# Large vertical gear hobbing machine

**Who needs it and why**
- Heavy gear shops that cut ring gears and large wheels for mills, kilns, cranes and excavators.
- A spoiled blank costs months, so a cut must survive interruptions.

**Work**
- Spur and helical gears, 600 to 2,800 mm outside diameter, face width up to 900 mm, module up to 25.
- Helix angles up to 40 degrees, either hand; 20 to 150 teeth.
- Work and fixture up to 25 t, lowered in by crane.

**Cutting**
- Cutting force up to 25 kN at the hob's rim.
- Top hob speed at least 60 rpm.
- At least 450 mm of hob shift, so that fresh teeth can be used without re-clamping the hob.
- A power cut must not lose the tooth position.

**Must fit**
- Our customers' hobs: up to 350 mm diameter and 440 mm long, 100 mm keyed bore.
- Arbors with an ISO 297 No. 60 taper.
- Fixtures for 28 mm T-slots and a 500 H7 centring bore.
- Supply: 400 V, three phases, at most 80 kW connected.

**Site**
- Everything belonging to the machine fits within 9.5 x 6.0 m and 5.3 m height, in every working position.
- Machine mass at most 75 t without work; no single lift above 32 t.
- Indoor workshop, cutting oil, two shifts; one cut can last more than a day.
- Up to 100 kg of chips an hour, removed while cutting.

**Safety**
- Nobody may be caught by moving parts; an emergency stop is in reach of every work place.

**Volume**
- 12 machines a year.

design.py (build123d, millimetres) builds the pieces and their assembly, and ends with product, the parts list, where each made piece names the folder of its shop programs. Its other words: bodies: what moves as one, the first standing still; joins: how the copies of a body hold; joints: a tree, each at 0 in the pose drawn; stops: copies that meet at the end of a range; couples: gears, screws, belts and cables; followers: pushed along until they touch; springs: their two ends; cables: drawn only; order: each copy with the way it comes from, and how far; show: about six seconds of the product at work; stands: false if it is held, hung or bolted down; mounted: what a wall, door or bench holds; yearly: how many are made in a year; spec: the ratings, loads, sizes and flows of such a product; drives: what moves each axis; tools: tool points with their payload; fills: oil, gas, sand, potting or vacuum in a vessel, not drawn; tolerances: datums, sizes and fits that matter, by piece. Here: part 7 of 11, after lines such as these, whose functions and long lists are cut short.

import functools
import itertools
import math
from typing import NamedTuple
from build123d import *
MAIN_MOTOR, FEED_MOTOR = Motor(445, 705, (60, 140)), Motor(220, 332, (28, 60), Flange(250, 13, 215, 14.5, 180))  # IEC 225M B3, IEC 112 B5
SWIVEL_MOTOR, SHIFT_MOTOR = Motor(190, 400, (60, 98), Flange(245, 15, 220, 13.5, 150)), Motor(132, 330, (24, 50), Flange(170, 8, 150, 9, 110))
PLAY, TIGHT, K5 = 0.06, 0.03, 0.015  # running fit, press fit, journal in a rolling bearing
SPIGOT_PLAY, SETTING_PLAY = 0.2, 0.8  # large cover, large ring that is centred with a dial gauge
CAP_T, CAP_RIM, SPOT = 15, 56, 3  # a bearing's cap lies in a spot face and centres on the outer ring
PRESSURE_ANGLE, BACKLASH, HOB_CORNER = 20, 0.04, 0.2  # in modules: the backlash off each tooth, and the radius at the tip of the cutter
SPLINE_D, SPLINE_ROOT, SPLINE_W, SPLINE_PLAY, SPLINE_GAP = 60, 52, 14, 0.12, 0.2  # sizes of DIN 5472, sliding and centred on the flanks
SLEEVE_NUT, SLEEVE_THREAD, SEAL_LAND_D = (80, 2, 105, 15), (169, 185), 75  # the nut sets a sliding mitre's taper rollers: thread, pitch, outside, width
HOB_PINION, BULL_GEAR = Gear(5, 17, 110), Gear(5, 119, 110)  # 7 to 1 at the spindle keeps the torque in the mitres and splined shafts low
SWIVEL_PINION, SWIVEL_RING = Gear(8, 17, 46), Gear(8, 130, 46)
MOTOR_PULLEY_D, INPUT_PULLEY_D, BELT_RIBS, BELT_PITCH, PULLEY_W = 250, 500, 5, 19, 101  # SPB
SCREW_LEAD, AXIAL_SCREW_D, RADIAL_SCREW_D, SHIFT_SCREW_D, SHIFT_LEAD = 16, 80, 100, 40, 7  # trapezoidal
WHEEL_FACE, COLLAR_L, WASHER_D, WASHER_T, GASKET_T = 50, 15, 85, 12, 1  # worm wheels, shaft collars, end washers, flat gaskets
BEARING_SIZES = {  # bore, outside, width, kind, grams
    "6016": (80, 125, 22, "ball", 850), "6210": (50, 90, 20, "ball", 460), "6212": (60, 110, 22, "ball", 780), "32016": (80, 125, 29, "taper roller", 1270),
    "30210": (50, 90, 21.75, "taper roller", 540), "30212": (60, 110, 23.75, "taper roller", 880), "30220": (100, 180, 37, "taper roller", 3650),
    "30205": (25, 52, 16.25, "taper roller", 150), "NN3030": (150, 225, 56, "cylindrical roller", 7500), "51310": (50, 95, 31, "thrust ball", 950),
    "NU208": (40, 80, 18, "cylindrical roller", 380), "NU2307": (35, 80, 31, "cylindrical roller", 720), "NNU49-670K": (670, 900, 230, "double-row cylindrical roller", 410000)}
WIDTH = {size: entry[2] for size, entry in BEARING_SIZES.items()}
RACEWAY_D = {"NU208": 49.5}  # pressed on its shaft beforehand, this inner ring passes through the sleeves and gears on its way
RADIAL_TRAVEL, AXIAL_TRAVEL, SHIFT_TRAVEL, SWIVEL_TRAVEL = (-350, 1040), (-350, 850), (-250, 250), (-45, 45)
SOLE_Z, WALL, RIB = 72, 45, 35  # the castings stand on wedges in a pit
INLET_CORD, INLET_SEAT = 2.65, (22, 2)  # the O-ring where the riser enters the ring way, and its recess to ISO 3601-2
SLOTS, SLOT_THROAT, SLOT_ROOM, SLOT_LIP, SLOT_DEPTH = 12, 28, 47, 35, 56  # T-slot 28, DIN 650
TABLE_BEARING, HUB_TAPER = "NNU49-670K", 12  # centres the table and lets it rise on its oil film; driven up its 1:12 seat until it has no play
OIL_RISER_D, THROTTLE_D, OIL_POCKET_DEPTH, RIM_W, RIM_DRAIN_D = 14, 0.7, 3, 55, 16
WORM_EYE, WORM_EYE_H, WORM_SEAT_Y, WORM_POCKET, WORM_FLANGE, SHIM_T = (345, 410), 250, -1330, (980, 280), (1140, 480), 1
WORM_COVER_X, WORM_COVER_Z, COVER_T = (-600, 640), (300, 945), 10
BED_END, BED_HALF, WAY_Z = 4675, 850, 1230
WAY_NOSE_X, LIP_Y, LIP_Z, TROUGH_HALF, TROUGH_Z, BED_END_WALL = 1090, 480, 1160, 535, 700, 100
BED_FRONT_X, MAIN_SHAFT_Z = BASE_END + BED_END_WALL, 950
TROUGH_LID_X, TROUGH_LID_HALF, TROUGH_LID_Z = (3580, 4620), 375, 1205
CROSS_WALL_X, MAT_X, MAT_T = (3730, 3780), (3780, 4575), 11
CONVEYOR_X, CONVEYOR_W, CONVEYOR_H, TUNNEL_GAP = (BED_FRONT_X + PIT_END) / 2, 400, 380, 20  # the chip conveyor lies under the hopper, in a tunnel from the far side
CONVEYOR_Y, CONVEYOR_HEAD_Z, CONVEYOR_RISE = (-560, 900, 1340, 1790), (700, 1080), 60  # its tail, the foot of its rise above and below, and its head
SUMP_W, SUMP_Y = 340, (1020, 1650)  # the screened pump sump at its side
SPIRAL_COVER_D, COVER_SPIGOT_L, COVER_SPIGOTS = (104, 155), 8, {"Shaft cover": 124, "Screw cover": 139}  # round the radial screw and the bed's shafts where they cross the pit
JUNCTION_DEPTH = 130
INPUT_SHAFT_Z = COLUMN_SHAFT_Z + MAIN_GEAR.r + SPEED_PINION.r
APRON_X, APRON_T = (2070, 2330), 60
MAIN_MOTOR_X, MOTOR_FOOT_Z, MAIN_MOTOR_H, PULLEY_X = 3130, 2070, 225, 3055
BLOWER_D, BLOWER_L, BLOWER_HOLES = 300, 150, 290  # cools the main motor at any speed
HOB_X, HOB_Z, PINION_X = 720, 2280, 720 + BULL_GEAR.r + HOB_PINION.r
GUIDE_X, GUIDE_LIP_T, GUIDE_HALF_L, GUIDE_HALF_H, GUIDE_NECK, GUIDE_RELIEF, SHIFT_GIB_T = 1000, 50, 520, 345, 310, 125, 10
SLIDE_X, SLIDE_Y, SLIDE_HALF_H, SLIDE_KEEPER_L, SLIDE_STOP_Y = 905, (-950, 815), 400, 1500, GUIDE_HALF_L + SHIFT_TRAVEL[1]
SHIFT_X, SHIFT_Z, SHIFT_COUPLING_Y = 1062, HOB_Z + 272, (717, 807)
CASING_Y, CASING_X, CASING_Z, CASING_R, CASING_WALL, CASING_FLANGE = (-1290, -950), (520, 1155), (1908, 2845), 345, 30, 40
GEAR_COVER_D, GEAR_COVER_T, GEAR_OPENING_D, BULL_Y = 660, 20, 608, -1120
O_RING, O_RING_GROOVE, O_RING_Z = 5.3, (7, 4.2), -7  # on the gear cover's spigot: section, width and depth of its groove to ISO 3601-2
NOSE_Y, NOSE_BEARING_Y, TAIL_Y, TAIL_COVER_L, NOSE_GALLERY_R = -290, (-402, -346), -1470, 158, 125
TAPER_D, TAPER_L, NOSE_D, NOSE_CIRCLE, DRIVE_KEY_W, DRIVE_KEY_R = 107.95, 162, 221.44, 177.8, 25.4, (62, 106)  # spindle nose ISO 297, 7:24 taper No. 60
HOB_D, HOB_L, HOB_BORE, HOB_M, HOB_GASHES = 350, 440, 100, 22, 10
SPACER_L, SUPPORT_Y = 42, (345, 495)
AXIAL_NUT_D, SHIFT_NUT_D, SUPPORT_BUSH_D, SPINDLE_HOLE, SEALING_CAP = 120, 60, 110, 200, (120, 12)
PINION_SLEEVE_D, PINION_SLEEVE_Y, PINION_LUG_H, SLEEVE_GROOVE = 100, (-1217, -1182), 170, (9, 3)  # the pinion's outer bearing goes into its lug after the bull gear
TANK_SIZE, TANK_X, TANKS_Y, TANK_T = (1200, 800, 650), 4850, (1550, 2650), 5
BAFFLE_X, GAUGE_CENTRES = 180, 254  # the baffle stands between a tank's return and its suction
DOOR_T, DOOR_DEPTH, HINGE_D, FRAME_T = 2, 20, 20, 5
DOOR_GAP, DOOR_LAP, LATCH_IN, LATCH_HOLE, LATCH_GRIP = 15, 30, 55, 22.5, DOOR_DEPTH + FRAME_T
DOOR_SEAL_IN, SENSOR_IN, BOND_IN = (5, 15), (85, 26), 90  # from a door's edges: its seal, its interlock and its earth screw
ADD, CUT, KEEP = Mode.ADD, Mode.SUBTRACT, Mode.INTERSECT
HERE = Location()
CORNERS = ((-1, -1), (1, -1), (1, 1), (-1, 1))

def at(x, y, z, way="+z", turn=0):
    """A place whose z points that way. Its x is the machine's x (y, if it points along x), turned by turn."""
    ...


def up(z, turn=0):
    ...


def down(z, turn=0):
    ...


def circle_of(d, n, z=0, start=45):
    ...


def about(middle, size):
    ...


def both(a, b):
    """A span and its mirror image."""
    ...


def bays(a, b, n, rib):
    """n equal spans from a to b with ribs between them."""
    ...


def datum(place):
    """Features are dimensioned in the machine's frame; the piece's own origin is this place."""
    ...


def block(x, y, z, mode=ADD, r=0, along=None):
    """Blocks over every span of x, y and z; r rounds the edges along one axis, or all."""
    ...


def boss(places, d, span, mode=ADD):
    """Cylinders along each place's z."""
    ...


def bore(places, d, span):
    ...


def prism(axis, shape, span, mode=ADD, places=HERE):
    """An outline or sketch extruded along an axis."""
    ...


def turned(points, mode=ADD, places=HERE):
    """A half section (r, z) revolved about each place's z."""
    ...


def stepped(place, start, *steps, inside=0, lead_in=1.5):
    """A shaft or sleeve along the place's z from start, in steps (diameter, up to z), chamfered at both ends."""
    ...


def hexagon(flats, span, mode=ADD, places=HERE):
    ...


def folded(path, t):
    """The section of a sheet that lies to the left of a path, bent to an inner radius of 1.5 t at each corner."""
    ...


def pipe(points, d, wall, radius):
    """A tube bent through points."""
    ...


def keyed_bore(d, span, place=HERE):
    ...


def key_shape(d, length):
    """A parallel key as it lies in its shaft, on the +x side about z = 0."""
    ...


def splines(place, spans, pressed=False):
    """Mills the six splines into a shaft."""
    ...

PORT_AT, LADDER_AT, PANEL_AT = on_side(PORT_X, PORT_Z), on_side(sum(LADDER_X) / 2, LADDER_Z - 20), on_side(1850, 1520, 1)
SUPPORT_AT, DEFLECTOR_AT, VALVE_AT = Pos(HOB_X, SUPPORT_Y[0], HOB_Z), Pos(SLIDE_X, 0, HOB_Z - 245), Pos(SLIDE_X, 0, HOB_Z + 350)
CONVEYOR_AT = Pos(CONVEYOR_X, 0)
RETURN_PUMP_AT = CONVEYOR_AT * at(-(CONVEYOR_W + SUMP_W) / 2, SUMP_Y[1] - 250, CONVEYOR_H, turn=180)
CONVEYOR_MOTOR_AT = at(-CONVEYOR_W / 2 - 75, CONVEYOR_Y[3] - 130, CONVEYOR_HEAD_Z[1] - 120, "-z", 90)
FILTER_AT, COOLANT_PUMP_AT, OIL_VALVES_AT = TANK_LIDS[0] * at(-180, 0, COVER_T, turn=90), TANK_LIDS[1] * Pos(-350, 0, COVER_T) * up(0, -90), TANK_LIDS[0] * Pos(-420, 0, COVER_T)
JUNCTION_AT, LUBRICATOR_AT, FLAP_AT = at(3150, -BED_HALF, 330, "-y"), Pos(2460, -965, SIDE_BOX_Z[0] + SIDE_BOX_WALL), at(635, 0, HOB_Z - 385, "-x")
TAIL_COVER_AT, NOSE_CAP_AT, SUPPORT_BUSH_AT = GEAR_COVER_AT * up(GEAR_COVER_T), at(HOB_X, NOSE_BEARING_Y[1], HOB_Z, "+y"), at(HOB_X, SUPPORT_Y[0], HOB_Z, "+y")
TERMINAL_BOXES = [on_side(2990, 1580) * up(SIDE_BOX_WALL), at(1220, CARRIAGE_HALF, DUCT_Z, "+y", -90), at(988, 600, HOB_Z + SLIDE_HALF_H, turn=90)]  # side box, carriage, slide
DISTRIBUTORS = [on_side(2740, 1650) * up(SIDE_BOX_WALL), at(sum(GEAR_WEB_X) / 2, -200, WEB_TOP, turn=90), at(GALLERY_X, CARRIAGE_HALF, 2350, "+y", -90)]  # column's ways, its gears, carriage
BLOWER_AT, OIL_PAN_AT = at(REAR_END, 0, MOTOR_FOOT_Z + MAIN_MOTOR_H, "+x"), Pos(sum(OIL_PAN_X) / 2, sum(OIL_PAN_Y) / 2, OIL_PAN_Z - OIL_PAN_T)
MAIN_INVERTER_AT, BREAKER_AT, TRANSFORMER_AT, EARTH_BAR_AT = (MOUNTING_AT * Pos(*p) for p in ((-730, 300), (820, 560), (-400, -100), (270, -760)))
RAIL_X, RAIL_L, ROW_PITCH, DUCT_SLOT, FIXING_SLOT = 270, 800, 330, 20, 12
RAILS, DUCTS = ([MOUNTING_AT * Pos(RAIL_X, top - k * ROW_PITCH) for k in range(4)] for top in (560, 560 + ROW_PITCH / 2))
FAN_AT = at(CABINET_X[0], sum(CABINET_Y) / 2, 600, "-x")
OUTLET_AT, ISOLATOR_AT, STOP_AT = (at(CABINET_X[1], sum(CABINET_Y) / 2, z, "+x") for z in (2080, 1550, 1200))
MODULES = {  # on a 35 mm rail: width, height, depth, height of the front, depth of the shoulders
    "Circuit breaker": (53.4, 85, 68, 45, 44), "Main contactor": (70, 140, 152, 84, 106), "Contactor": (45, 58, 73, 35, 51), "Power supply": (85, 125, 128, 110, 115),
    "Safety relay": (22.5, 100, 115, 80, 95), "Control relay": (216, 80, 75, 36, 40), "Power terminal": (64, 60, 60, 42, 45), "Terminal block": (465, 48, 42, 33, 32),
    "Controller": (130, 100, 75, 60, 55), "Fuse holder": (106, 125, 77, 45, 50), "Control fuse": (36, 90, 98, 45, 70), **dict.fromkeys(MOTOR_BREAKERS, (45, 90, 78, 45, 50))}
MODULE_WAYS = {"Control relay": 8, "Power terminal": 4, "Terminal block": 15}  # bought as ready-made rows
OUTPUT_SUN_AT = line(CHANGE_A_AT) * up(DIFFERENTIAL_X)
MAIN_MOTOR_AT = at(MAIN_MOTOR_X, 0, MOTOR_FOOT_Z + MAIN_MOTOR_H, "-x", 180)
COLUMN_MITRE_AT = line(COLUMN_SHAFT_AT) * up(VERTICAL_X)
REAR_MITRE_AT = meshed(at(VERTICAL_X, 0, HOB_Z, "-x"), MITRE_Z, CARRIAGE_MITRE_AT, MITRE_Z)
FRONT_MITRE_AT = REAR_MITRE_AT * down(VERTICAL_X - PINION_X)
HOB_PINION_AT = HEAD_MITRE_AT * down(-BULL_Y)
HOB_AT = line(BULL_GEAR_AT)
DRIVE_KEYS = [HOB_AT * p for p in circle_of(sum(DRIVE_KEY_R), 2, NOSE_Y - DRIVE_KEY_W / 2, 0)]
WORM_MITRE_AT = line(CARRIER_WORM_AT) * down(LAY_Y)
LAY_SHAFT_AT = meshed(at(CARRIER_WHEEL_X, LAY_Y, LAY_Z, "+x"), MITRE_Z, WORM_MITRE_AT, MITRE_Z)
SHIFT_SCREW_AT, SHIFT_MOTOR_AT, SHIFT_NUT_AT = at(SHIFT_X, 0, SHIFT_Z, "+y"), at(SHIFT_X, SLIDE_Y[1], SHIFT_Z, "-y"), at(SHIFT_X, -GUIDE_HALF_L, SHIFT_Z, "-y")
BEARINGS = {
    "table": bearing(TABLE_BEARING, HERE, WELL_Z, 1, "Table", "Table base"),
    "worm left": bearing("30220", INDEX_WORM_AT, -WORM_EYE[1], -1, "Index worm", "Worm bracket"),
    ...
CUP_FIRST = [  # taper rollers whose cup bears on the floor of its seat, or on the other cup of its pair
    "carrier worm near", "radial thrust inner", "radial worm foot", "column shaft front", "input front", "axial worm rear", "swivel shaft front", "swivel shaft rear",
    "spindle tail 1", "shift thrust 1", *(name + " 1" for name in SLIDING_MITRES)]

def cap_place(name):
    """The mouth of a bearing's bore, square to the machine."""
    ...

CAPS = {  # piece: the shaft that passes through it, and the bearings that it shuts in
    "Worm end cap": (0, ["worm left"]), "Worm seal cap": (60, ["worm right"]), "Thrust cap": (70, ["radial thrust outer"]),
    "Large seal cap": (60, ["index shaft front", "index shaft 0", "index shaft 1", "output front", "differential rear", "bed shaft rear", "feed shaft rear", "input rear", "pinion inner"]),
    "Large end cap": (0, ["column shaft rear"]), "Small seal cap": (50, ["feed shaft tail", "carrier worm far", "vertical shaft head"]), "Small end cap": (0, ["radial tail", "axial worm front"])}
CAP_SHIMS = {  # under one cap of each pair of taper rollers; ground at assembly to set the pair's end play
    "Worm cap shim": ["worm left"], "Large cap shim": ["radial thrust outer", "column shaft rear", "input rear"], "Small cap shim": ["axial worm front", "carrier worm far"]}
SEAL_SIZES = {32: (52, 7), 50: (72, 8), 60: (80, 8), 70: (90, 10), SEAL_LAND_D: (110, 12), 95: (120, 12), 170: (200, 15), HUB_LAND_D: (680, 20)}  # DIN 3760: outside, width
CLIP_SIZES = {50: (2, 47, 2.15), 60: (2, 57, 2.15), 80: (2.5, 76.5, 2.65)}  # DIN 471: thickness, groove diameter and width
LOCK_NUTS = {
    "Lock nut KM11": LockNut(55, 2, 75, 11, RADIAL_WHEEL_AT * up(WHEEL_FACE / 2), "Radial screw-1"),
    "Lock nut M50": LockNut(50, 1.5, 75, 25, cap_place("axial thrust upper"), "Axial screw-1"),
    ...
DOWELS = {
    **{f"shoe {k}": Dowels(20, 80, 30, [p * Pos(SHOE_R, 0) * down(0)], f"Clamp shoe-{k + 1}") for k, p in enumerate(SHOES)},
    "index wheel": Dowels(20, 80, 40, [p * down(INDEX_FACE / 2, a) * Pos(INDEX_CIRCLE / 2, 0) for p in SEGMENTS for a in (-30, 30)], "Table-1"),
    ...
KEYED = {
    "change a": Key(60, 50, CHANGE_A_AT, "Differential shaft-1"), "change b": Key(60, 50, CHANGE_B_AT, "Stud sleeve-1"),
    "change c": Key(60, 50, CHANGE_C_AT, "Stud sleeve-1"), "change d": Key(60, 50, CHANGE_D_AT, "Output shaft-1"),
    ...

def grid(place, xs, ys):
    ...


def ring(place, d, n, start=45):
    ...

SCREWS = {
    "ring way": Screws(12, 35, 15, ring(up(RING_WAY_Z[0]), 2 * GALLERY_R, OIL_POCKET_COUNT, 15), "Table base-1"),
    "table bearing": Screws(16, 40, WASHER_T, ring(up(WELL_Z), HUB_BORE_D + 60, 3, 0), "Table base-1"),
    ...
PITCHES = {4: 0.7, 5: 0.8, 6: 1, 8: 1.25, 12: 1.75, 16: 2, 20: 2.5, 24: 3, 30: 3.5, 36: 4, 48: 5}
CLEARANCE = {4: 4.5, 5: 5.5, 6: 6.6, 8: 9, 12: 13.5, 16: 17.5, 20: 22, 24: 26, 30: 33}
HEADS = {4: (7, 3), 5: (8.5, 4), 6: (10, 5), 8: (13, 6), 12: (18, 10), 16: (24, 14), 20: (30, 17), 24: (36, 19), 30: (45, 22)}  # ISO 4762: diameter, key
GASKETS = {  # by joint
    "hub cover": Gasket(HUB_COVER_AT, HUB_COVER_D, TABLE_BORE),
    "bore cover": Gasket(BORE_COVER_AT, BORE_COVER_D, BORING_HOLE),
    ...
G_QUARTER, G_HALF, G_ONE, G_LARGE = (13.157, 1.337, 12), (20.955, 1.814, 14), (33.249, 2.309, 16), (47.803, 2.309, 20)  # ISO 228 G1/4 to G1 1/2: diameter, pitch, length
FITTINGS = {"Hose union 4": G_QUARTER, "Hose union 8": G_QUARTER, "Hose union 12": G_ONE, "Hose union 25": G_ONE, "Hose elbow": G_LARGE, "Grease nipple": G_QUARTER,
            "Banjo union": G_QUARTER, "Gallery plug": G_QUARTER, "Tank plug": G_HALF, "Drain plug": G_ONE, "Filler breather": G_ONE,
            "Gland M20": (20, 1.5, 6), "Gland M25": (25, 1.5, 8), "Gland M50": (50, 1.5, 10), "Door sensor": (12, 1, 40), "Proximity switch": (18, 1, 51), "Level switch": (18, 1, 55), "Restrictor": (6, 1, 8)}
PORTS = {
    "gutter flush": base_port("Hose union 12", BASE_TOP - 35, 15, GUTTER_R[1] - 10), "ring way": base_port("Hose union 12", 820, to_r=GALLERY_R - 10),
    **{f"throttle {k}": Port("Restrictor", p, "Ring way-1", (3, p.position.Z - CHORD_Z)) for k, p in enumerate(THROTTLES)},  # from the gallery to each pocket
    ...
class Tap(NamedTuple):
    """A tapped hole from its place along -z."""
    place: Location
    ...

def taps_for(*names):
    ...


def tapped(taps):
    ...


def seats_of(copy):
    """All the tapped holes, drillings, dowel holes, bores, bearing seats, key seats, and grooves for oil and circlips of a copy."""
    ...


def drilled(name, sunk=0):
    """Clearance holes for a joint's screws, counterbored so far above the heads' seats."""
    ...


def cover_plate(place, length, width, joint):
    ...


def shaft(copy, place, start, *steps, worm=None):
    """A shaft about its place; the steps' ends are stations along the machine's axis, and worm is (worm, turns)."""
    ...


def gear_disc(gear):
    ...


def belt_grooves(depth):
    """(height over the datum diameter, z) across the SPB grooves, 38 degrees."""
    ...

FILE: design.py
def make_pinion_shaft():
    shoulder, end = PINION_SLEEVE_Y[1], SHIFT_TRAVEL[1] - 50
    with BuildPart() as pinion:
        add(shaft("Pinion shaft-1", HOB_PINION_AT, shoulder - WIDTH["NU2307"], (35 + K5, shoulder), (44, BULL_Y - HOB_PINION.face / 2), (70, CASING_Y[1] - WIDTH["6212"]), (60 + K5, CASING_Y[1] + 25), (SPLINE_D - PLAY, end)))
        add(gear_disc(HOB_PINION))
    return pinion.part


def make_bearing_sleeve():
    (start, end), (_, outside, width, *_), (wide, deep) = PINION_SLEEVE_Y, BEARING_SIZES["NU2307"], SLEEVE_GROOVE
    groove = about((start - end) / 2, wide)
    with BuildPart() as sleeve:  # backs the bearing all round where the lug is open for the bull gear
        stepped(HERE, start - end, (PINION_SLEEVE_D + K5, groove[0]), (PINION_SLEEVE_D - 2 * deep, groove[1]), (PINION_SLEEVE_D + K5, 0), inside=outside - 10, lead_in=1)
        bore(HERE, outside - TIGHT, (-width, 0))  # P6: the outer ring is held by its fit
    return sleeve.part


def nut_thread(name):
    """The span in y of a lock nut's thread on the spindle or the shift screw; a relief of 4 follows it."""
    nut = LOCK_NUTS[name]
    return nut.place.position.Y - nut.width - 3, nut.place.position.Y - 2


def nut_steps(name):
    d, end = LOCK_NUTS[name].d, nut_thread(name)[1]
    return (d, end), (d - 3, end + 4)


SPINDLE_NUTS, DRAWBAR_HOLE = ("Lock nut KM20", "Lock nut KM25", "Lock nut KM30"), 34


def taper(start, end):
    """The half section of the 7:24 cone between two depths behind the spindle's nose."""
    return [(0, NOSE_Y - start), *(((TAPER_D - deep * 7 / 24) / 2, NOSE_Y - deep) for deep in (start, end)), (0, NOSE_Y - end)]


def make_hob_spindle():
    (tail, gear, nose), seat = SPINDLE_NUTS, NOSE_BEARING_Y[1]
    with BuildPart() as spindle:
        add(shaft("Hob spindle-1", HOB_AT, TAIL_Y, (95, nut_thread(tail)[0]), *nut_steps(tail), (100 + K5, CASING_Y[0] - GEAR_COVER_T + 2 * WIDTH["30220"]), (121, nut_thread(gear)[0]), *nut_steps(gear),
                  (130 + TIGHT, BULL_Y + BULL_GEAR.face / 2), (145, nut_thread(nose)[0]), *nut_steps(nose), (150 + K5, seat), (170, seat + 18), (NOSE_D, NOSE_Y)))
        bore(HERE, DRAWBAR_HOLE, (TAIL_Y, NOSE_Y))
        turned(taper(0, TAPER_L + 6), CUT)
        block(about(0, 2 * NOSE_D), about(0, DRIVE_KEY_W), about(NOSE_Y, DRIVE_KEY_W), CUT)
    return spindle.part


def make_drive_key():
    with BuildPart() as key:
        block(about(0, DRIVE_KEY_R[1] - DRIVE_KEY_R[0]), about(0, DRIVE_KEY_W), (0, DRIVE_KEY_W))
        with datum(DRIVE_KEYS[0]):
            drilled("drive keys", DRIVE_KEY_W)
    return key.part


DRAWBAR_TAP = Tap(down(NOSE_Y - TAPER_L), 30, PITCHES[30], 65)


def make_hob_arbor():
    shoulder = HOB_L / 2 + SPACER_L
    with BuildPart() as arbor:
        add(shaft("Hob arbor-1", HOB_AT, NOSE_Y + 3, (155, -shoulder), (HOB_BORE - 0.02, shoulder - 4), (ARBOR_THREAD[0] - 3, shoulder), (ARBOR_THREAD[0], shoulder + 50), (80 - PLAY, SUPPORT_Y[1])))
        turned(taper(-3, TAPER_L))
        block(both(DRIVE_KEY_R[0] - 2, DRIVE_KEY_R[1]), about(0, DRIVE_KEY_W + 0.3), (NOSE_Y, -shoulder), CUT)
        tapped([DRAWBAR_TAP])
    return arbor.part


def make_drawbar():
    with BuildPart() as bar:
        stepped(HERE, -16, (76, 0), (30, NOSE_Y - TAPER_L + 50 - TAIL_Y))
        hexagon(46, (-52, -16))
    return bar.part


def make_arbor_spacer():
    with BuildPart() as spacer:
        stepped(HERE, 0, (150, SPACER_L), inside=HOB_BORE)
    return spacer.part


ARBOR_THREAD, ARBOR_NUT_L, ARBOR_NUT_RELIEF = (90, 2), 45, 4


def make_arbor_nut():
    with BuildPart() as nut:
        hexagon(130, (0, ARBOR_NUT_L))
        bore(HERE, ARBOR_THREAD[0], (0, ARBOR_NUT_L))
        bore(HERE, sum(ARBOR_THREAD), (0, ARBOR_NUT_RELIEF))
    return nut.part


def make_outboard_support():
    with BuildPart() as support, datum(SUPPORT_AT):
        prism("y", [(x, HOB_Z + side * z, r) for side in (1, -1) for x, z, r in [(HOB_X - 115, 85, 95), (SLIDE_X - 40, 160, 20), (SLIDE_X - 40, 260, 10), (SLIDE_X, 260, 0)][::side]], SUPPORT_Y)
        drilled("support")
        seats_of("Outboard support-1")
    return support.part


def make_support_bush():
    with BuildPart() as bush:
        stepped(HERE, -15, (140, 0), (SUPPORT_BUSH_D + TIGHT, SUPPORT_Y[1] - SUPPORT_Y[0]), inside=80)
        with datum(SUPPORT_BUSH_AT):
            seats_of("Support bush-1")
    return bush.part


SHIFT_THREAD_Y = (-SLIDE_STOP_Y - 30, SHIFT_TRAVEL[1] - GUIDE_HALF_L + 120)


def make_shift_screw():
    return shaft("Shift screw-1", SHIFT_SCREW_AT, nut_thread("Lock nut M25")[0], *nut_steps("Lock nut M25"), (25 + K5, CASING_Y[0] + 2 * WIDTH["30205"]), (32, SHIFT_THREAD_Y[0]), (SHIFT_SCREW_D, SHIFT_THREAD_Y[1]),
                 (32, SHIFT_COUPLING_Y[0]), (24 + K5, SHIFT_COUPLING_Y[0] + 46))


def make_shift_coupling():
    length = SHIFT_COUPLING_Y[1] - SHIFT_COUPLING_Y[0]
    with BuildPart() as muff:
        stepped(HERE, 0, (45, length))
        keyed_bore(24, (0, length))
    return muff.part


SHIFT_NUT_SPAN, SHIFT_NUT_FLATS = (-80, 14), 80


def make_shift_nut():
    with BuildPart() as nut:
        stepped(HERE, SHIFT_NUT_SPAN[0], (SHIFT_NUT_D - PLAY, 2))
        block(about(0, SHIFT_NUT_FLATS), about(0, SHIFT_NUT_FLATS), (0, SHIFT_NUT_SPAN[1]))
        bore(HERE, SHIFT_SCREW_D, SHIFT_NUT_SPAN)
        with datum(SHIFT_NUT_AT):
            drilled("shift nut")
            seats_of("Shift nut-1")
    return nut.part


def make_chip_deflector():
    top = DEFLECTOR_AT.position.Z
    with BuildPart() as sheet, datum(DEFLECTOR_AT):
        prism("y", folded([(SLIDE_X, top - 70), (SLIDE_X, top), (HOB_X + 10, top), (FLAP_AT.position.X, top - 110), (FLAP_AT.position.X, top - 165)], 4), (-120, 120))
        drilled("deflector")
        tapped(taps_for("flap"))
    return sheet.part


def make_splash_flap():
    with BuildPart() as flap:
        block((-110, 110), (-20, 255), (0, 5), r=12, along="z")
        with datum(FLAP_AT):
            drilled("flap")
    return flap.part


# ---------------------------------------------------------------- bought parts
SET_SCREW_L, COUPLING_SCREW_L, CLAMP_SCREW_L, UNION_L, CABLE_D = 60, 12, 50, 55, {"Gland M20": 12, "Gland M25": 16, "Gland M50": 35}
MAIN_INVERTER, FEED_INVERTER, FAN_DEPTH, FILTER_DEPTH, WIPER_L = (250, 680, 290), (140, 184, 158), 120, 25, {"Column": 300, "Carriage": 200}
ENCODER_D, ENCODER_L = 80, 55
ELBOW_OUTLET, OIL_TAPPINGS = at(80, 0, 50, "+x"), grid(up(55), (-36, -18, 0, 18, 36), (0,))
PUMP_OUTLET, COOLANT_OUTLETS = at(0, 110, 55, "+y"), [at(95, 0, 38, "+x"), at(-95, 0, 38, "-x")]
SCAVENGE_LEVELS, SCAVENGE_H = (55, 125), 170  # two gear sections on one shaft, each with its own inlet and outlet
SCAVENGE_INLETS, SCAVENGE_OUTLETS = ([at(0, y, z, way) for z in SCAVENGE_LEVELS] for y, way in ((-110, "-y"), (110, "+y")))
VALVE_PORTS = [at(-70, y, 55, "-x") for y in (-90, -30, 30, 90)] + [at(70, 90, 55, "+x")]  # three outlets and a gauge port, and the inlet


def make_screw(d, length):
    head, key = HEADS[d]
    with BuildPart() as screw:
        turned([(0, -length), (d / 2, -length), (d / 2, 0), (head / 2, 0), (head / 2, 0.9 * d), (head / 2 - 0.1 * d, d), (0, d)])
        hexagon(key, (d / 2, d), CUT)
    return screw.part


def make_nut(d):
    flats, high = {6: (10, 5.2), 16: (24, 8), 24: (36, 21.5)}[d]  # ISO 4035, ISO 4032
    with BuildPart() as nut:
        hexagon(flats, (0, high))
        bore(HERE, d, (0, high))
    return nut.part


def make_anchor(length, grip):
    with BuildPart() as anchor:
        stepped(HERE, 0, (24, length), lead_in=0.6)
        add(up(grip) * make_nut(24))
    return anchor.part


def make_threaded_rod(length):
    with BuildPart() as rod:
        stepped(HERE, -length, (24, 0), lead_in=0.6)
    return rod.part


def make_set_screw(d, length):
    with BuildPart() as screw:
        stepped(HERE, -length, (d, 0), lead_in=0.6)
        hexagon(d / 2, (-5 * d / 8, 0), CUT)
    return screw.part


def make_restrictor():
    d, _, length = FITTINGS["Restrictor"]
    with BuildPart() as jet:
        stepped(HERE, -length, (d, 0), inside=THROTTLE_D, lead_in=0.5)
        hexagon(d / 2, (-2, 0), CUT)
    return jet.part


def make_t_nut():
    with BuildPart() as nut:  # DIN 508, about its shoulder
        block((-22, 22), (-22, 22), (-18, 0))
        block((-22, 22), about(0, SLOT_THROAT - 0.4), (0, 18))
        bore(HERE, 24, (-18, 18))
    return nut.part


def make_dowel(d, length):
    with BuildPart() as pin:
        stepped(HERE, 0, (d, length), lead_in=d / 10)
    return pin.part


def make_circlip(d):
    thick, groove, _ = CLIP_SIZES[d]
    with BuildPart() as clip:
        boss(Pos(0, 1), groove + 0.16 * d, (0, thick))
        block((-9, 9), (-groove / 2 - 7, 0), (0, thick))
        bore(HERE, groove, (0, thick))
        block((-3, 3), (-d, 0), (0, thick), CUT)
        bore(grid(HERE, (-6, 6), (-groove / 2 - 3,)), 2.5, (0, thick))
    return clip.part


def make_lip_seal(d):
    (outside, w), r = SEAL_SIZES[d], d / 2
    wall = outside / 2 - 0.3 * w
    with BuildPart() as seal:
        turned([(r + 0.22 * w, 0), (outside / 2, 0), (outside / 2, w), (wall, w), (wall, 0.28 * w), (r + 0.35 * w, 0.28 * w), (r + 0.35 * w, 0.95 * w), (r + 0.23 * w, 0.95 * w), (r, 0.72 * w), (r + 0.2 * w, 0.28 * w)])
    return seal.part


def make_o_ring():
    """Drawn as it lies squeezed between its groove and the casing's bore."""
    floor, wall = (GEAR_OPENING_D - SPIGOT_PLAY) / 2 - O_RING_GROOVE[1], GEAR_OPENING_D / 2
    with BuildPart() as o_ring:
        with BuildSketch(Plane.XZ), Locations(((floor + wall) / 2, 0)):
            SlotOverall(1.15 * O_RING, wall - floor, rotation=90)
        revolve(axis=Axis.Z)
    return o_ring.part


def make_inlet_seal():
    """Drawn as it lies squeezed between its recess and the base."""
    (d, deep), wide = INLET_SEAT, 1.2 * INLET_CORD
    with BuildPart() as o_ring:
        with BuildSketch(Plane.XZ), Locations(((d - wide) / 2, deep / 2)):
            SlotOverall(wide, deep)
        revolve(axis=Axis.Z)
    return o_ring.part


def make_sleeve_nut():
    d, _, outside, width = SLEEVE_NUT
    with BuildPart() as nut:
        stepped(HERE, 0, (outside, width), inside=d, lead_in=0.5)
        bore(circle_of((d + outside) / 2, 4, width), 6, (-8, 0))
    return nut.part


def make_spiral_cover(spigot):
    (inside, outside), length = SPIRAL_COVER_D, APRON_X[0] - BED_FRONT_X
    with BuildPart() as cover:
        stepped(HERE, 0, (outside, length), (spigot, length + COVER_SPIGOT_L), inside=inside, lead_in=1)
    return cover.part


def make_safety_mat():
    with BuildPart() as mat:
        block((0, MAT_X[1] - MAT_X[0]), about(0, 2 * TROUGH_LID_HALF - 10), (0, MAT_T), r=10, along="z")
    return mat.part


def make_motor_blower():
    with BuildPart() as blower:
        add(cover_plate(BLOWER_AT, BLOWER_HOLES + 35, BLOWER_HOLES + 35, "blower"))
        boss(HERE, BLOWER_D, (0, BLOWER_L))
        bore(HERE, BLOWER_D - 10, (0, BLOWER_L - 2))
        block(bays(-100, 100, 20, 2.5), (-100, 100), (BLOWER_L - 2, BLOWER_L), CUT)  # finger guard
        boss(HERE, 100, (30, BLOWER_L))
        prism("x", [(-22, 40), (-18, 40), (22, 90), (18, 90)], (40, BLOWER_D / 2 - 12), places=[up(0, 72 * k) for k in range(5)])
    return blower.part


def make_lock_nut(name):
    d, _, outside, width, *_ = LOCK_NUTS[name]
    with BuildPart() as nut:
        stepped(HERE, 0, ((d + outside) / 2, 1.5), (outside, width), inside=d, lead_in=0.5)
        prism("z", [(a * 3, b * 3.5) for a, b in CORNERS], (0, width), CUT, circle_of(outside, 4))
    return nut.part


def make_sealing_cap(d, width):
    with BuildPart() as cap:
        stepped(HERE, 0, (d, width), lead_in=1)
        bore(HERE, d - 6, (3, width))
    return cap.part


def make_wiper(length):
    with BuildPart() as wiper:
        prism("x", [(0, 5.5), (7, 0), (25, 0), (25, 3), (9, 3), (0, 6.5)], about(0, length))
        bore(grid(HERE, about(0, length - 100), (16,)), CLEARANCE[5], (0, 3))
    return wiper.part


def make_wrapped_bush(d, outside, length):
    with BuildPart() as bush:
        stepped(HERE, 0, (outside, length), inside=d, lead_in=0.5)
    return bush.part


def make_hose_union(passage):
    d, _, length = FITTINGS[f"Hose union {passage}"]
    with BuildPart() as union:
        stepped(HERE, -length, (d, 0), (passage + 7, UNION_L), lead_in=0.5)
        hexagon(round(1.3 * d), [(0, 10), (14, 28)])
        bore(HERE, passage, (-length, UNION_L))
    return union.part


def make_hose_elbow():
    d, _, length = G_LARGE
    with BuildPart() as elbow:
        hexagon(60, (0, 12))
        bore(HERE, d - 2, (0, 12))
        pipe([(0, 0, -length), (0, 0, ELBOW_OUTLET.position.Z), ELBOW_OUTLET.position], d, 5, 32)
    return elbow.part


def make_grease_nipple():
    d, _, length = G_QUARTER
    with BuildPart() as nipple:  # DIN 71412
        stepped(HERE, -length, (d, 0), (5, 9), (6.5, 13), lead_in=1)
        hexagon(17, (0, 5))
        bore(HERE, 2.5, (-length, 13))
    return nipple.part


def make_screw_plug(piece):
    d, _, length = FITTINGS[piece]
    with BuildPart() as plug:  # DIN 908
        stepped(HERE, -length, (d, 0), (round(d + 5.4), 2 + d // 10), lead_in=0.5)
        hexagon(round(d / 2 - 0.1), (-4, 5), CUT)
    return plug.part


def make_filler_breather():
    d, _, length = G_ONE
    with BuildPart() as cap:
        stepped(HERE, -length, (d, 0), (42, 12), (70, 48), lead_in=3)
        bore(HERE, 24, (-length, 30))
        bore(at(0, 0, 20, "+x"), 8, (-35, 35))
    return cap.part


def make_gland(d):
    cable = CABLE_D[f"Gland M{d}"]
    with BuildPart() as gland:
        stepped(HERE, -FITTINGS[f"Gland M{d}"][2], (d, 0), (d + 1, 14 + d / 2), inside=cable, lead_in=1)
        hexagon(d + 4, [(0, 6), (10, 10 + d / 2)])
        bore(HERE, cable, (0, d + 10))
    return gland.part


def make_gland_nut():
    with BuildPart() as nut:
        hexagon(57, (0, 5))
        bore(HERE, 50, (0, 5))
    return nut.part


def make_sensor(piece):
    d, _, length = FITTINGS[piece]
    with BuildPart() as sensor:
        stepped(HERE, -length, (d, 15), lead_in=0.5)
        hexagon({12: 17, 18: 24}[d], (0, 4))
    return sensor.part


def make_limit_switch_body():
    with BuildPart() as body:  # EN 50041
        block((-20, 20), (-68, 26), (0, 42), r=3, along="z")
        boss(at(0, -68, 21, "-y"), 22, (0, 22))
        bore(grid(HERE, (-15, 15), (0,)), 5.3, (0, 42))
        bore(at(0, 0, 20, "+y"), 10.1, (-6, 26))
    return body.part


def make_limit_switch_plunger():
    with BuildPart() as plunger:
        boss(at(0, 0, 20, "+y"), 10, (0, 48))
        boss(Pos(0, 47.5), 15, about(20, 6))
    return plunger.part


def make_level_gauge():
    with BuildPart() as gauge:
        block(about(0, 35), about(0, 286), (0, 22), r=15, along="z")
        block(about(0, 14), about(0, 210), (18, 22), CUT, 6, "z")
        boss(grid(HERE, (0,), about(0, GAUGE_CENTRES)), 12, (-21, 0))
        bore(grid(HERE, (0,), about(0, GAUGE_CENTRES)), 5, (-21, 12))
        bore(at(0, 0, 11, "+y"), 8, (-131, 131))
    return gauge.part


def make_chip_basket():
    with BuildPart() as basket:
        turned([(0, -250), (150, -250), (150, 0), (170, 0), (170, 2), (148, 2), (148, -248), (0, -248)])
        block(bays(-100, 100, 14, 12), (-100, 100), (-250, -248), CUT)
    return basket.part


def make_inverter(place, joint, width, high, deep):
    ear = high / 28 + 6
    with BuildPart() as inverter:
        block(about(0, width), about(0, high), (0, 4))
        block(bays(-width / 2, width / 2, 10, width / 13), about(0, high - 2 * ear), (4, 0.35 * deep))
        block(about(0, width), about(0, high - 2 * ear), (0.35 * deep, deep - 6), r=6, along="y")
        block((-35, 35), (high / 2 - ear - 110, high / 2 - ear - 15), (deep - 6, deep))  # keypad
        with datum(place):
            drilled(joint)
    return inverter.part


def make_main_breaker():
    with BuildPart() as breaker:
        block(about(0, 105), about(0, 161), (0, 70))
        block(about(0, 105), about(0, 46), (70, 86))
        block(about(0, 16), (0, 14), (86, 110))
        block(bays(-48, 48, 3, 9), both(63, 81), (30, 70), CUT)
        with datum(BREAKER_AT):
            drilled("breaker", 70)
    return breaker.part


def make_transformer():
    with BuildPart() as transformer:
        add(cover_plate(TRANSFORMER_AT, 174, 170, "transformer"))
        block((-87, 87), (-38, 38), (3, 150))
        block((-58, 58), (-62, 62), (32, 120), r=18, along="z")
        block((-50, 50), both(38, 60), (120, 140))  # terminals
    return transformer.part


def slotted(name):
    """The slots along a rail or duct that its screws go through."""
    s = SCREWS[name]
    with BuildSketch(mode=Mode.PRIVATE) as slot:
        SlotOverall(FIXING_SLOT, CLEARANCE[s.d])
    prism("z", slot.sketch.face(), (0, s.grip), CUT, s.places)


def make_din_rail():
    half = [(13.5, 0), (13.5, 6.5), (17.5, 6.5), (17.5, 7.5), (12.5, 7.5), (12.5, 1)]
    with BuildPart() as rail:  # EN 60715, 35 x 7.5
        prism("x", half + [(-y, z) for y, z in half[::-1]], about(0, RAIL_L))
        with datum(RAILS[0]):
            slotted("rails")
    return rail.part


def make_module(piece):
    width, high, deep, front, shoulder = MODULES[piece]
    half = [(17.5, 0), (17.5, -1), (16.9, -1), (18, -3), (19, -3), (19, 0), (high / 2, 0), (high / 2, shoulder), (front / 2, shoulder), (front / 2, deep)]
    ways = MODULE_WAYS.get(piece, 1)
    poles = ways * (5 if piece == "Terminal block" else max(1, min(3, int(width / ways // 9))))
    with BuildPart() as module:
        prism("x", half + [(-y, z) for y, z in half[::-1]], about(0, width))
        bore(grid(HERE, [sum(bay) / 2 for bay in bays(-width / 2, width / 2, poles, 0)], about(0, (high + front) / 2)), 5, (shoulder - 4, shoulder))  # terminal screws
        if ways > 1:
            block([about(width * (k / ways - 0.5), 2) for k in range(1, ways)], about(0, front), (shoulder, deep), CUT)
        if "breaker" in piece:
            block(about(0, width - 8), (0, 7), (deep, deep + 8))
    return module.part


def make_wiring_duct():
    with BuildPart() as duct:
        block(about(0, RAIL_L), (-30, 30), (0, 60))
        block(about(0, RAIL_L), (-28, 28), (2, 60), CUT)
        block([about(x, 11) for x in range(DUCT_SLOT - RAIL_L // 2, RAIL_L // 2, DUCT_SLOT)], (-30, 30), (10, 60), CUT)
        with datum(DUCTS[0]):
            slotted("ducts")
    return duct.part


def make_earth_bar():
    with BuildPart() as bar:
        block((-200, 200), (-15, 15), (0, 5))
        hexagon(13, (5, 12), places=grid(HERE, range(-140, 141, 40), (0,)))
        with datum(EARTH_BAR_AT):
            drilled("earth bar")
    return bar.part


def make_filter_fan(back):
    with BuildPart() as fan:
        block(about(0, 323), about(0, 323), (0, 25), r=6, along="z")
        block(about(0, 290), about(0, 290), (-FILTER_DEPTH, 0), r=6, along="z")
        boss(HERE, 220, (-back, 0))
        block((-135, 135), bays(-135, 135, 14, 9), (10, 25), CUT)
        bore(HERE, 204, (-back, 12))
        if back > FILTER_DEPTH:
            boss(HERE, 90, (-back, -50))
            prism("x", [(-2, -back), (2, -back), (22, -70), (18, -70)], (30, 103), places=[up(0, 72 * k) for k in range(5)])
        with datum(FAN_AT):
            drilled("fans", 25)
    return fan.part


def make_isolator():
    with BuildPart() as switch:
        add(cover_plate(ISOLATOR_AT, 200, 360, "isolator"))
        block((-100, 100), (-150, 150), (4, 140), r=10, along="z")
        boss(HERE, 90, (140, 150))
        block((-10, 10), (-35, 70), (150, 180), r=8, along="z")
    return switch.part


def make_stop_button():
    with BuildPart() as station:
        add(cover_plate(STOP_AT, 72, 104, "stop button"))
        block((-36, 36), (-36, 36), (4, 58), r=6, along="z")
        turned([(0, 58), (14, 58), (14, 76), (20, 76), (20, 90, 6), (0, 90)])
    return station.part


def make_key(d, length):
    with BuildPart() as key:
        add(key_shape(d, length))
    return key.part


def race(size, gap=0):
    """The half section of the face at which a bearing's two rings part; the balls go with the outer one, and run in the inner one's track."""
    d, outside, width, kind, _ = BEARING_SIZES[size]
    r = RACEWAY_D.get(size, d + 0.32 * (outside - d)) / 2 + gap
    track = [(r, 0.3 * width), (r - 0.2 * width, 0.5 * width, 0.2 * width), (r, 0.7 * width)] * (kind == "ball")
    return [(r + width / 4 * (kind == "taper roller"), 0), *track, (r, width)]


def make_inner_ring(size):
    d, _, width, *_ = BEARING_SIZES[size]
    with BuildPart() as inner:
        turned([(d / 2, 0), *race(size), ((d + width / HUB_TAPER * (size == TABLE_BEARING)) / 2, width)])
    return inner.part


def make_outer_ring(size):
    _, outside, width, *_ = BEARING_SIZES[size]
    with BuildPart() as outer:
        turned([(outside / 2, 0), *race(size, 0.1), (outside / 2, width)])
    return outer.part


def make_thrust_washer(size, on_shaft):
    """The shaft's washer of a thrust bearing, or the housing's with the balls."""
    d, outside, width, *_ = BEARING_SIZES[size]
    r, level, back = (d + outside) / 4, 0.7 * width - 0.05 * (not on_shaft), width * on_shaft
    inner, outer = (d / 2, outside / 2 - 0.25) if on_shaft else (d / 2 + 1, outside / 2)
    with BuildPart() as washer:
        turned([(inner, back), (inner, level), (r - 0.2 * width, level), (r, level + 0.15 * width, 0.2 * width), (r + 0.2 * width, level), (outer, level), (outer, back)])
    return washer.part


def make_levelling_wedge():
    with BuildPart() as wedge:
        block((-80, 170), (-80, 80), (0, SOLE_Z))
        prism("y", [(-80, 18), (170, 18), (170, 34), (-80, 54)], both(74, 80), CUT)
        hexagon(30, (0, 22), places=at(-80, 0, SOLE_Z / 2, "-x"))
        bore(HERE, 28, (0, SOLE_Z))
    return wedge.part


def make_eye_bolt():
    with BuildPart() as eye:  # DIN 580
        turned([(0, -68), (24, -68), (24, 0), (50, 0), (50, 12), (30, 34), (0, 34)])
        with Locations(at(0, 0, 85, "+y", 90)):
            Torus(64, 19)
    return eye.part


def motor_body(d, length, place=HERE):
    """A finned frame behind z = 0, with its fan cowl and a terminal box on +y."""
    r = d / 2
    turned([(0, 0), (0.7 * r, 0), (0.86 * r, -0.08 * length), (0.86 * r, -0.75 * length), (0.88 * r, -0.75 * length), (0.88 * r, -length, r / 5), (0, -length)], places=place)
    prism("y", [(0.8 * r, -0.1 * length), (r, -0.14 * length), (r, -0.72 * length), (0.8 * r, -0.72 * length)], about(0, d / 50), places=[place * up(0, 18 * k) for k in range(20)])
    prism("z", [(-0.42 * r, 0.7 * r), (0.42 * r, 0.7 * r), (0.42 * r, 1.49 * r, 6), (-0.42 * r, 1.49 * r, 6)], about(-0.4 * length, 0.9 * r), places=place)


def motor_flange(d, thick, circle, hole, place=HERE):
    boss(place, d, (-thick, 0))
    bore(ring(place, circle, 4), hole, (-thick, 0))


def rotor(motor, gap=0, mode=ADD):
    boss(HERE, motor.shaft[0] + gap, (-0.85 * motor.length - gap, 4), mode)
    boss(HERE, 0.45 * motor.d + gap, (-0.68 * motor.length - gap, gap - 0.15 * motor.length), mode)


def make_motor_case(motor):
    with BuildPart() as case:
        motor_body(motor.d, motor.length)
        if motor in (FEED_MOTOR, SHIFT_MOTOR):
            stepped(HERE, -motor.length - ENCODER_L, (ENCODER_D, 2 - motor.length))
        if motor.flange:
            motor_flange(*motor.flange[:4])
            boss(HERE, motor.flange.spigot - PLAY, (0, 3.5))
        else:
            block(both(120, 218), (-MAIN_MOTOR_H, 28 - MAIN_MOTOR_H), (-495, -115))
            block(both(120, 150), (-MAIN_MOTOR_H, -110), (-495, -115))
            with datum(MAIN_MOTOR_AT):
                bore(SCREWS["main motor"].places, 18.5, (0, 28))
                bore(SCREWS["main motor"].places, 30, (28, 110))
        rotor(motor, 0.2, CUT)
    return case.part

def make_motor_shaft(motor):
    d, length = motor.shaft
    with BuildPart() as spindle:
        rotor(motor)
        if motor is SWIVEL_MOTOR:
            stepped(HERE, 0, (d - PLAY, length))
            splines(HERE, [(length - SWIVEL_PINION.face, length)], pressed=True)
        else:
            stepped(HERE, 0, (d + K5, length))
            add(up(0.55 * length) * key_shape(d, 0.75 * length))
    return spindle.part


def make_belt():
    """Five SPB ribs under one band, about the input pulley; the motor's pulley lies along +x."""
    big, small, span = INPUT_PULLEY_D / 2, MOTOR_PULLEY_D / 2, MAIN_MOTOR_AT.position.Z - INPUT_SHAFT_Z
    leave, ribs = math.degrees(math.acos((big - small) / span)), belt_grooves(11)
    with BuildPart() as belt:
        with BuildLine() as path:
            wrap, far = CenterArc((0, 0), big, leave, 360 - 2 * leave), CenterArc((span, 0), small, -leave, 2 * leave)
            Line(wrap @ 1, far @ 0)
            Line(far @ 1, wrap @ 0)
        with BuildSketch(Plane(wrap @ 0, x_dir=wrap @ 0, z_dir=wrap % 0)):
            Polygon(*ribs, (6, ribs[-1][1]), (6, ribs[0][1]), align=None)
        sweep(path=path.wire())
    return belt.part


def make_hob():
    """A single-start right-hand hob: relieved rack teeth along a helix, in rows between the gashes."""
    tip, root, lead, relief = HOB_D / 2, HOB_D / 2 - 2.5 * HOB_M, math.pi * HOB_M, 0.6 * HOB_M
    half = lambda r: lead / 4 + (tip - 1.25 * HOB_M - r) * math.tan(math.radians(PRESSURE_ANGLE))
    rack = Wire.make_polygon([(r, 0, side * half(max(r, root))) for side in (1, -1) for r in (root - HOB_M, root, tip)[::side]])
    tooth = Solid.make_loft([rack, up(lead * 25 / 360, 25) * Pos(-relief, 0) * rack], ruled=True)
    with BuildPart() as hob:
        stepped(HERE, -HOB_L / 2, (160, 6 - HOB_L / 2), (2 * (root - relief - 3), HOB_L / 2 - 6), (160, HOB_L / 2))
        add([up(lead * k / HOB_GASHES, 360 * k / HOB_GASHES) * tooth for k in range(-26, 26)])
        keyed_bore(HOB_BORE, about(0, HOB_L))
    return hob.part


def make_coolant_cock():
    run, inlet, outlet = at(0, 0, 0, "-x"), Pos(HOB_X - SLIDE_X, 0), -245  # all of it stays behind the deepest cut
    with BuildPart() as cock:
        block((-8, 0), (-80, 80), (-28, 28), r=10, along="x")
        stepped(run, 8, (50, 110), (76, 225), (56, 275), lead_in=5)
        stepped(inlet, 0, (54, 70))
        prism("x", [(-18, 0), (-70, -140), (70, -140), (18, 0)], about(outlet, 26))  # fan nozzle
        boss(at(-212, 0, 0, "-y"), 18, (0, 56))
        block((-224, -200), (-62, -54), (-14, 110), r=8, along="y")  # lever
        bore(inlet, 32, (0, 70))
        bore(run, 36, (160, 262))
        prism("x", [(-12, 0), (-64, -140), (64, -140), (12, 0)], about(outlet, 10), CUT)
        with datum(VALVE_AT):
            drilled("coolant valve")
    return cock.part


def make_lubricator():
    with BuildPart() as pump:
        add(cover_plate(LUBRICATOR_AT, 340, 170, "lubricator"))
        block((-150, 150), (-80, 80), (4, 215), r=15, along="z")
        stepped(Pos(-60, 0), 210, (95, 330), lead_in=5)
        block((20, 130), (-55, 55), (215, 300))
    return pump.part


def make_distributor():
    with BuildPart() as valves:
        add(cover_plate(DISTRIBUTORS[0], 130, 44, "distributor 0"))
        block((-45, 45), (-22, 22), (4, 45))
        boss(OIL_TAPPINGS, 16, (-10, 0))
    return valves.part


def make_terminal_box():
    with BuildPart() as box:
        add(cover_plate(TERMINAL_BOXES[0], 200, 110, "terminal box 0"))
        block((-80, 80), (-55, 55), (4, 75), r=8, along="z")
    return box.part


BANJO_OUTLET = at(35, 0, 9, "+x")


def make_banjo_union():
    d, _, length = FITTINGS["Banjo union"]
    with BuildPart() as union:
        stepped(HERE, -length, (d, 0), (24, 18), lead_in=1)
        hexagon(19, (18, 25))
        boss(BANJO_OUTLET, 12, (-30, 0))
        bore(HERE, 6, (-length, 14))
        bore(BANJO_OUTLET, 4, (-35, 0))
    return union.part


HEAD_PUMP_PORTS = [at(-45, 0, 170, "-x"), at(45, 0, 170, "+x")]  # suction, and delivery to the nose bearing


def make_head_pump():
    with BuildPart() as pump:
        motor_flange(150, 8, 130, 9, down(0))
        stepped(HERE, 0, (104, 140), (70, 190), lead_in=3)
        boss(HEAD_PUMP_PORTS, 16, (-20, 0))
        boss(at(0, 0, 170, "-y"), 12, (0, 55))  # jet onto the bull gear
    return pump.part


def make_control_panel():
    with BuildPart() as panel:
        add(cover_plate(PANEL_AT, 560, 400, "control panel"))
        block((-250, 250), (-190, 190), (5, 130), r=15, along="z")
        boss(grid(HERE, range(-195, 106, 60), (-130, -60, 10)), 28, (130, 142))
        block([(-215, -119), (-95, 1)], (65, 161), (130, 138))  # read-outs
        turned([(0, 130), (15, 130), (15, 152), (30, 152), (30, 168, 8), (0, 168)], places=Pos(180, 115))  # stop button
    return panel.part


def make_junction_box():
    with BuildPart() as box:
        add(cover_plate(JUNCTION_AT, 660, 200, "junction box"))
        block((-300, 300), (-100, 100), (5, JUNCTION_DEPTH), r=10, along="z")
    return box.part


def make_oil_pump():
    with BuildPart() as pump:
        motor_flange(300, 15, 265, 14.5, down(0))
        stepped(HERE, -400, (40, -230), (120, -110), (190, 110))
        boss(PUMP_OUTLET, 40, (-40, 0))
        motor_body(220, 340, down(110))
    return pump.part


def make_scavenge_pump():
    with BuildPart() as pump:
        motor_flange(300, 15, 265, 14.5, down(0))
        boss(HERE, 150, (0, SCAVENGE_H))
        boss(HERE, 180, [about(z, 60) for z in SCAVENGE_LEVELS])
        boss(SCAVENGE_INLETS + SCAVENGE_OUTLETS, 40, (-40, 0))
        motor_body(180, 280, down(SCAVENGE_H))
    return pump.part


def make_coolant_pump(outlets):
    with BuildPart() as pump:
        motor_flange(180, 6, 160, 7, down(0))
        stepped(HERE, -350, (136, -290), (70, -10), (130, 70))
        boss(outlets, 52, (-50, 0))
        motor_body(150, 240, down(70))
    return pump.part


def conveyor_side(inset=0):
    (tail, knee, heel, head), (chin, top), run = CONVEYOR_Y, CONVEYOR_HEAD_Z, 1 / math.tan(math.radians(CONVEYOR_RISE))
    return [(tail + inset, inset), (heel - inset, inset), (heel - inset, CONVEYOR_H + inset), (heel + (chin - CONVEYOR_H) * run - inset, chin + inset), (head - inset, chin + inset), (head - inset, top - inset, 120),
            (knee + (top - CONVEYOR_H) * run + inset, top - inset, 100), (knee + inset, CONVEYOR_H - inset), (tail + inset, CONVEYOR_H - inset)]


def make_chip_conveyor():
    (tail, knee, heel, head), (chin, top), side, inside = CONVEYOR_Y, CONVEYOR_HEAD_Z, -CONVEYOR_W / 2, about(0, CONVEYOR_W - 2 * TANK_T)
    with BuildPart() as conveyor:
        prism("x", conveyor_side(), about(0, CONVEYOR_W))
        prism("x", conveyor_side(TANK_T), inside, CUT)
        block(inside, about(0, 2 * TROUGH_HALF + 30), (TANK_T, CONVEYOR_H), CUT)  # mouth
        block(inside, (head - 230, head - TANK_T), (chin, chin + TANK_T), CUT)  # discharge
        prism("x", folded([(tail + 20, 290), (knee + 80, 290), (heel + 20, top - 130), (head - 110, top - 130)], 10), inside)  # hinged belt
        block((side - SUMP_W, side), SUMP_Y, (0, CONVEYOR_H))
        block((side - SUMP_W + TANK_T, side), (SUMP_Y[0] + TANK_T, SUMP_Y[1] - TANK_T), (TANK_T, CONVEYOR_H - 18), CUT)
        block((side, inside[0]), (SUMP_Y[0] + 15, heel - 15), bays(20, 300, 47, 3), CUT)  # screen
        bore(CONVEYOR_AT.inverse() * RETURN_PUMP_AT, 140, (-18, 0))
        prism("z", [(a * 75, b * 75, 15) for a, b in CORNERS], (0, 140), places=CONVEYOR_MOTOR_AT)
        motor_body(130, 220, CONVEYOR_MOTOR_AT)
        block(both(-side, 80 - side), (BED_HALF, BED_HALF + COVER_T), (CONVEYOR_H - 100, CONVEYOR_H - 20))  # ears
        with datum(CONVEYOR_AT):
            drilled("conveyor")
            for d, span in ((6, (0, 6)), (10, (6, 12))):  # the pump's screws
                boss(ring(RETURN_PUMP_AT, 160, 4), d, span)
    return conveyor.part


def make_return_filter():
    with BuildPart() as housing:
        add(cover_plate(FILTER_AT, 100, 140, "filter"))
        stepped(HERE, -190, (86, 0), (92, 70), lead_in=5)
        boss(at(0, 0, 38, "+x"), 46, (0, 66))
    return housing.part


def make_oil_valve_block():
    with BuildPart() as valves:
        add(cover_plate(OIL_VALVES_AT, 120, 300, "oil valves"))
        block((-50, 50), (-120, 120), (8, 110))
        block((-35, 35), bays(-110, 110, 3, 40), (110, 165))
        boss([at(0, y, 137, "+x") for y in (-87, 0, 87)], 40, (-105, 105))  # solenoids
        boss(VALVE_PORTS, 24, (-20, 0))
        boss(at(50, -60, 60, "+x"), 63, (0, 35))  # gauge
        boss(at(50, 15, 60, "+x"), 34, (0, 60))  # pressure switch
        boss([up(35) * p for p in VALVE_PORTS[:2]], 27, (-20, 25))  # flow regulators for gearbox and column
    return valves.part


def hinge_barrel(way):
    r = HINGE_D / 2
    turned([(0, 0), (r, 0), (r, way * 60, 8), (0, way * 60)])
    block((-6, 6), (0, r), (0, way * 50))  # weld nose


def make_hinge_pin():
    with BuildPart() as half:
        hinge_barrel(-1)
        stepped(HERE, -2, (12 - PLAY, 35))
    return half.part


def make_hinge_socket():
    with BuildPart() as half:
        hinge_barrel(1)
        bore(HERE, 12, (0, 38))
    return half.part


def make_door_seal(size):
    """Stuck into the door, and drawn as the shut door presses it against the frame."""
    with BuildPart() as seal:
        for inset, mode in zip(DOOR_SEAL_IN, (ADD, CUT)):
            block(about(0, size[0] - 2 * inset), about(0, size[1] - 2 * inset), (DOOR_T, DOOR_DEPTH), mode, DOOR_DEPTH - inset, "z")
    return seal.part


def make_latch_housing():
    with BuildPart() as housing:
        stepped(HERE, -18, (LATCH_HOLE - 0.5, 0), (32, 5), inside=12.2)
    return housing.part


def make_latch_handle():
    with BuildPart() as handle:
        stepped(HERE, -LATCH_GRIP, (12, 5.1), (24, 25))
        block((-4, 4), (-4, 4), (-LATCH_GRIP - 4, 0))
        block((-7, 7), (-40, 40), (22, 38), r=6, along="z")
    return handle.part


def make_latch_tongue():
    with BuildPart() as tongue:
        block((-45, 10), (-10, 10), (-LATCH_GRIP - 4, -LATCH_GRIP), r=5, along="z")
        block((-4, 4), (-4, 4), (-LATCH_GRIP - 4, 0), CUT)
    return tongue.part


# ---------------------------------------------------------------- assembly
def screw_places(d, length):
    return [p * up(s.grip + GASKET_T * (name in GASKETS)) for name, s in SCREWS.items() if s[:2] == (d, length) for p in s.places]


def bearing_places(size):
    return [b.place * (down(WIDTH[size]) if name in CUP_FIRST else HERE) for name, b in BEARINGS.items() if b.size == size]


def cap_places(piece):
    return [cap_place(name) for name in CAPS[piece][1]]


def shim_places(piece):
    return [cap_place(name) * up(-SPOT - SHIM_T) for name in CAP_SHIMS[piece]]


def ring_places(table, d):
    return [entry.place for entry in table.values() if entry.d == d]


def dowel_places(d, length):
    return [p * up(-pins.deep) for pins in DOWELS.values() if pins[:2] == (d, length) for p in pins.places]


def port_places(piece):
    return [port.place for port in PORTS.values() if port.piece == piece]


def key_places(d, length):
    return [k.place for k in KEYED.values() if k[:2] == (d, length)]


ANCHOR_L, FLOOR_STUD_L, WORK_STUD_L, HEEL_STUD_L, STUD_IN = 180, 40, 270, 205, 40
MITRES = [COLUMN_MITRE_AT, REAR_MITRE_AT, FRONT_MITRE_AT, OUTPUT_SUN_AT, WORM_MITRE_AT, LAY_SHAFT_AT]
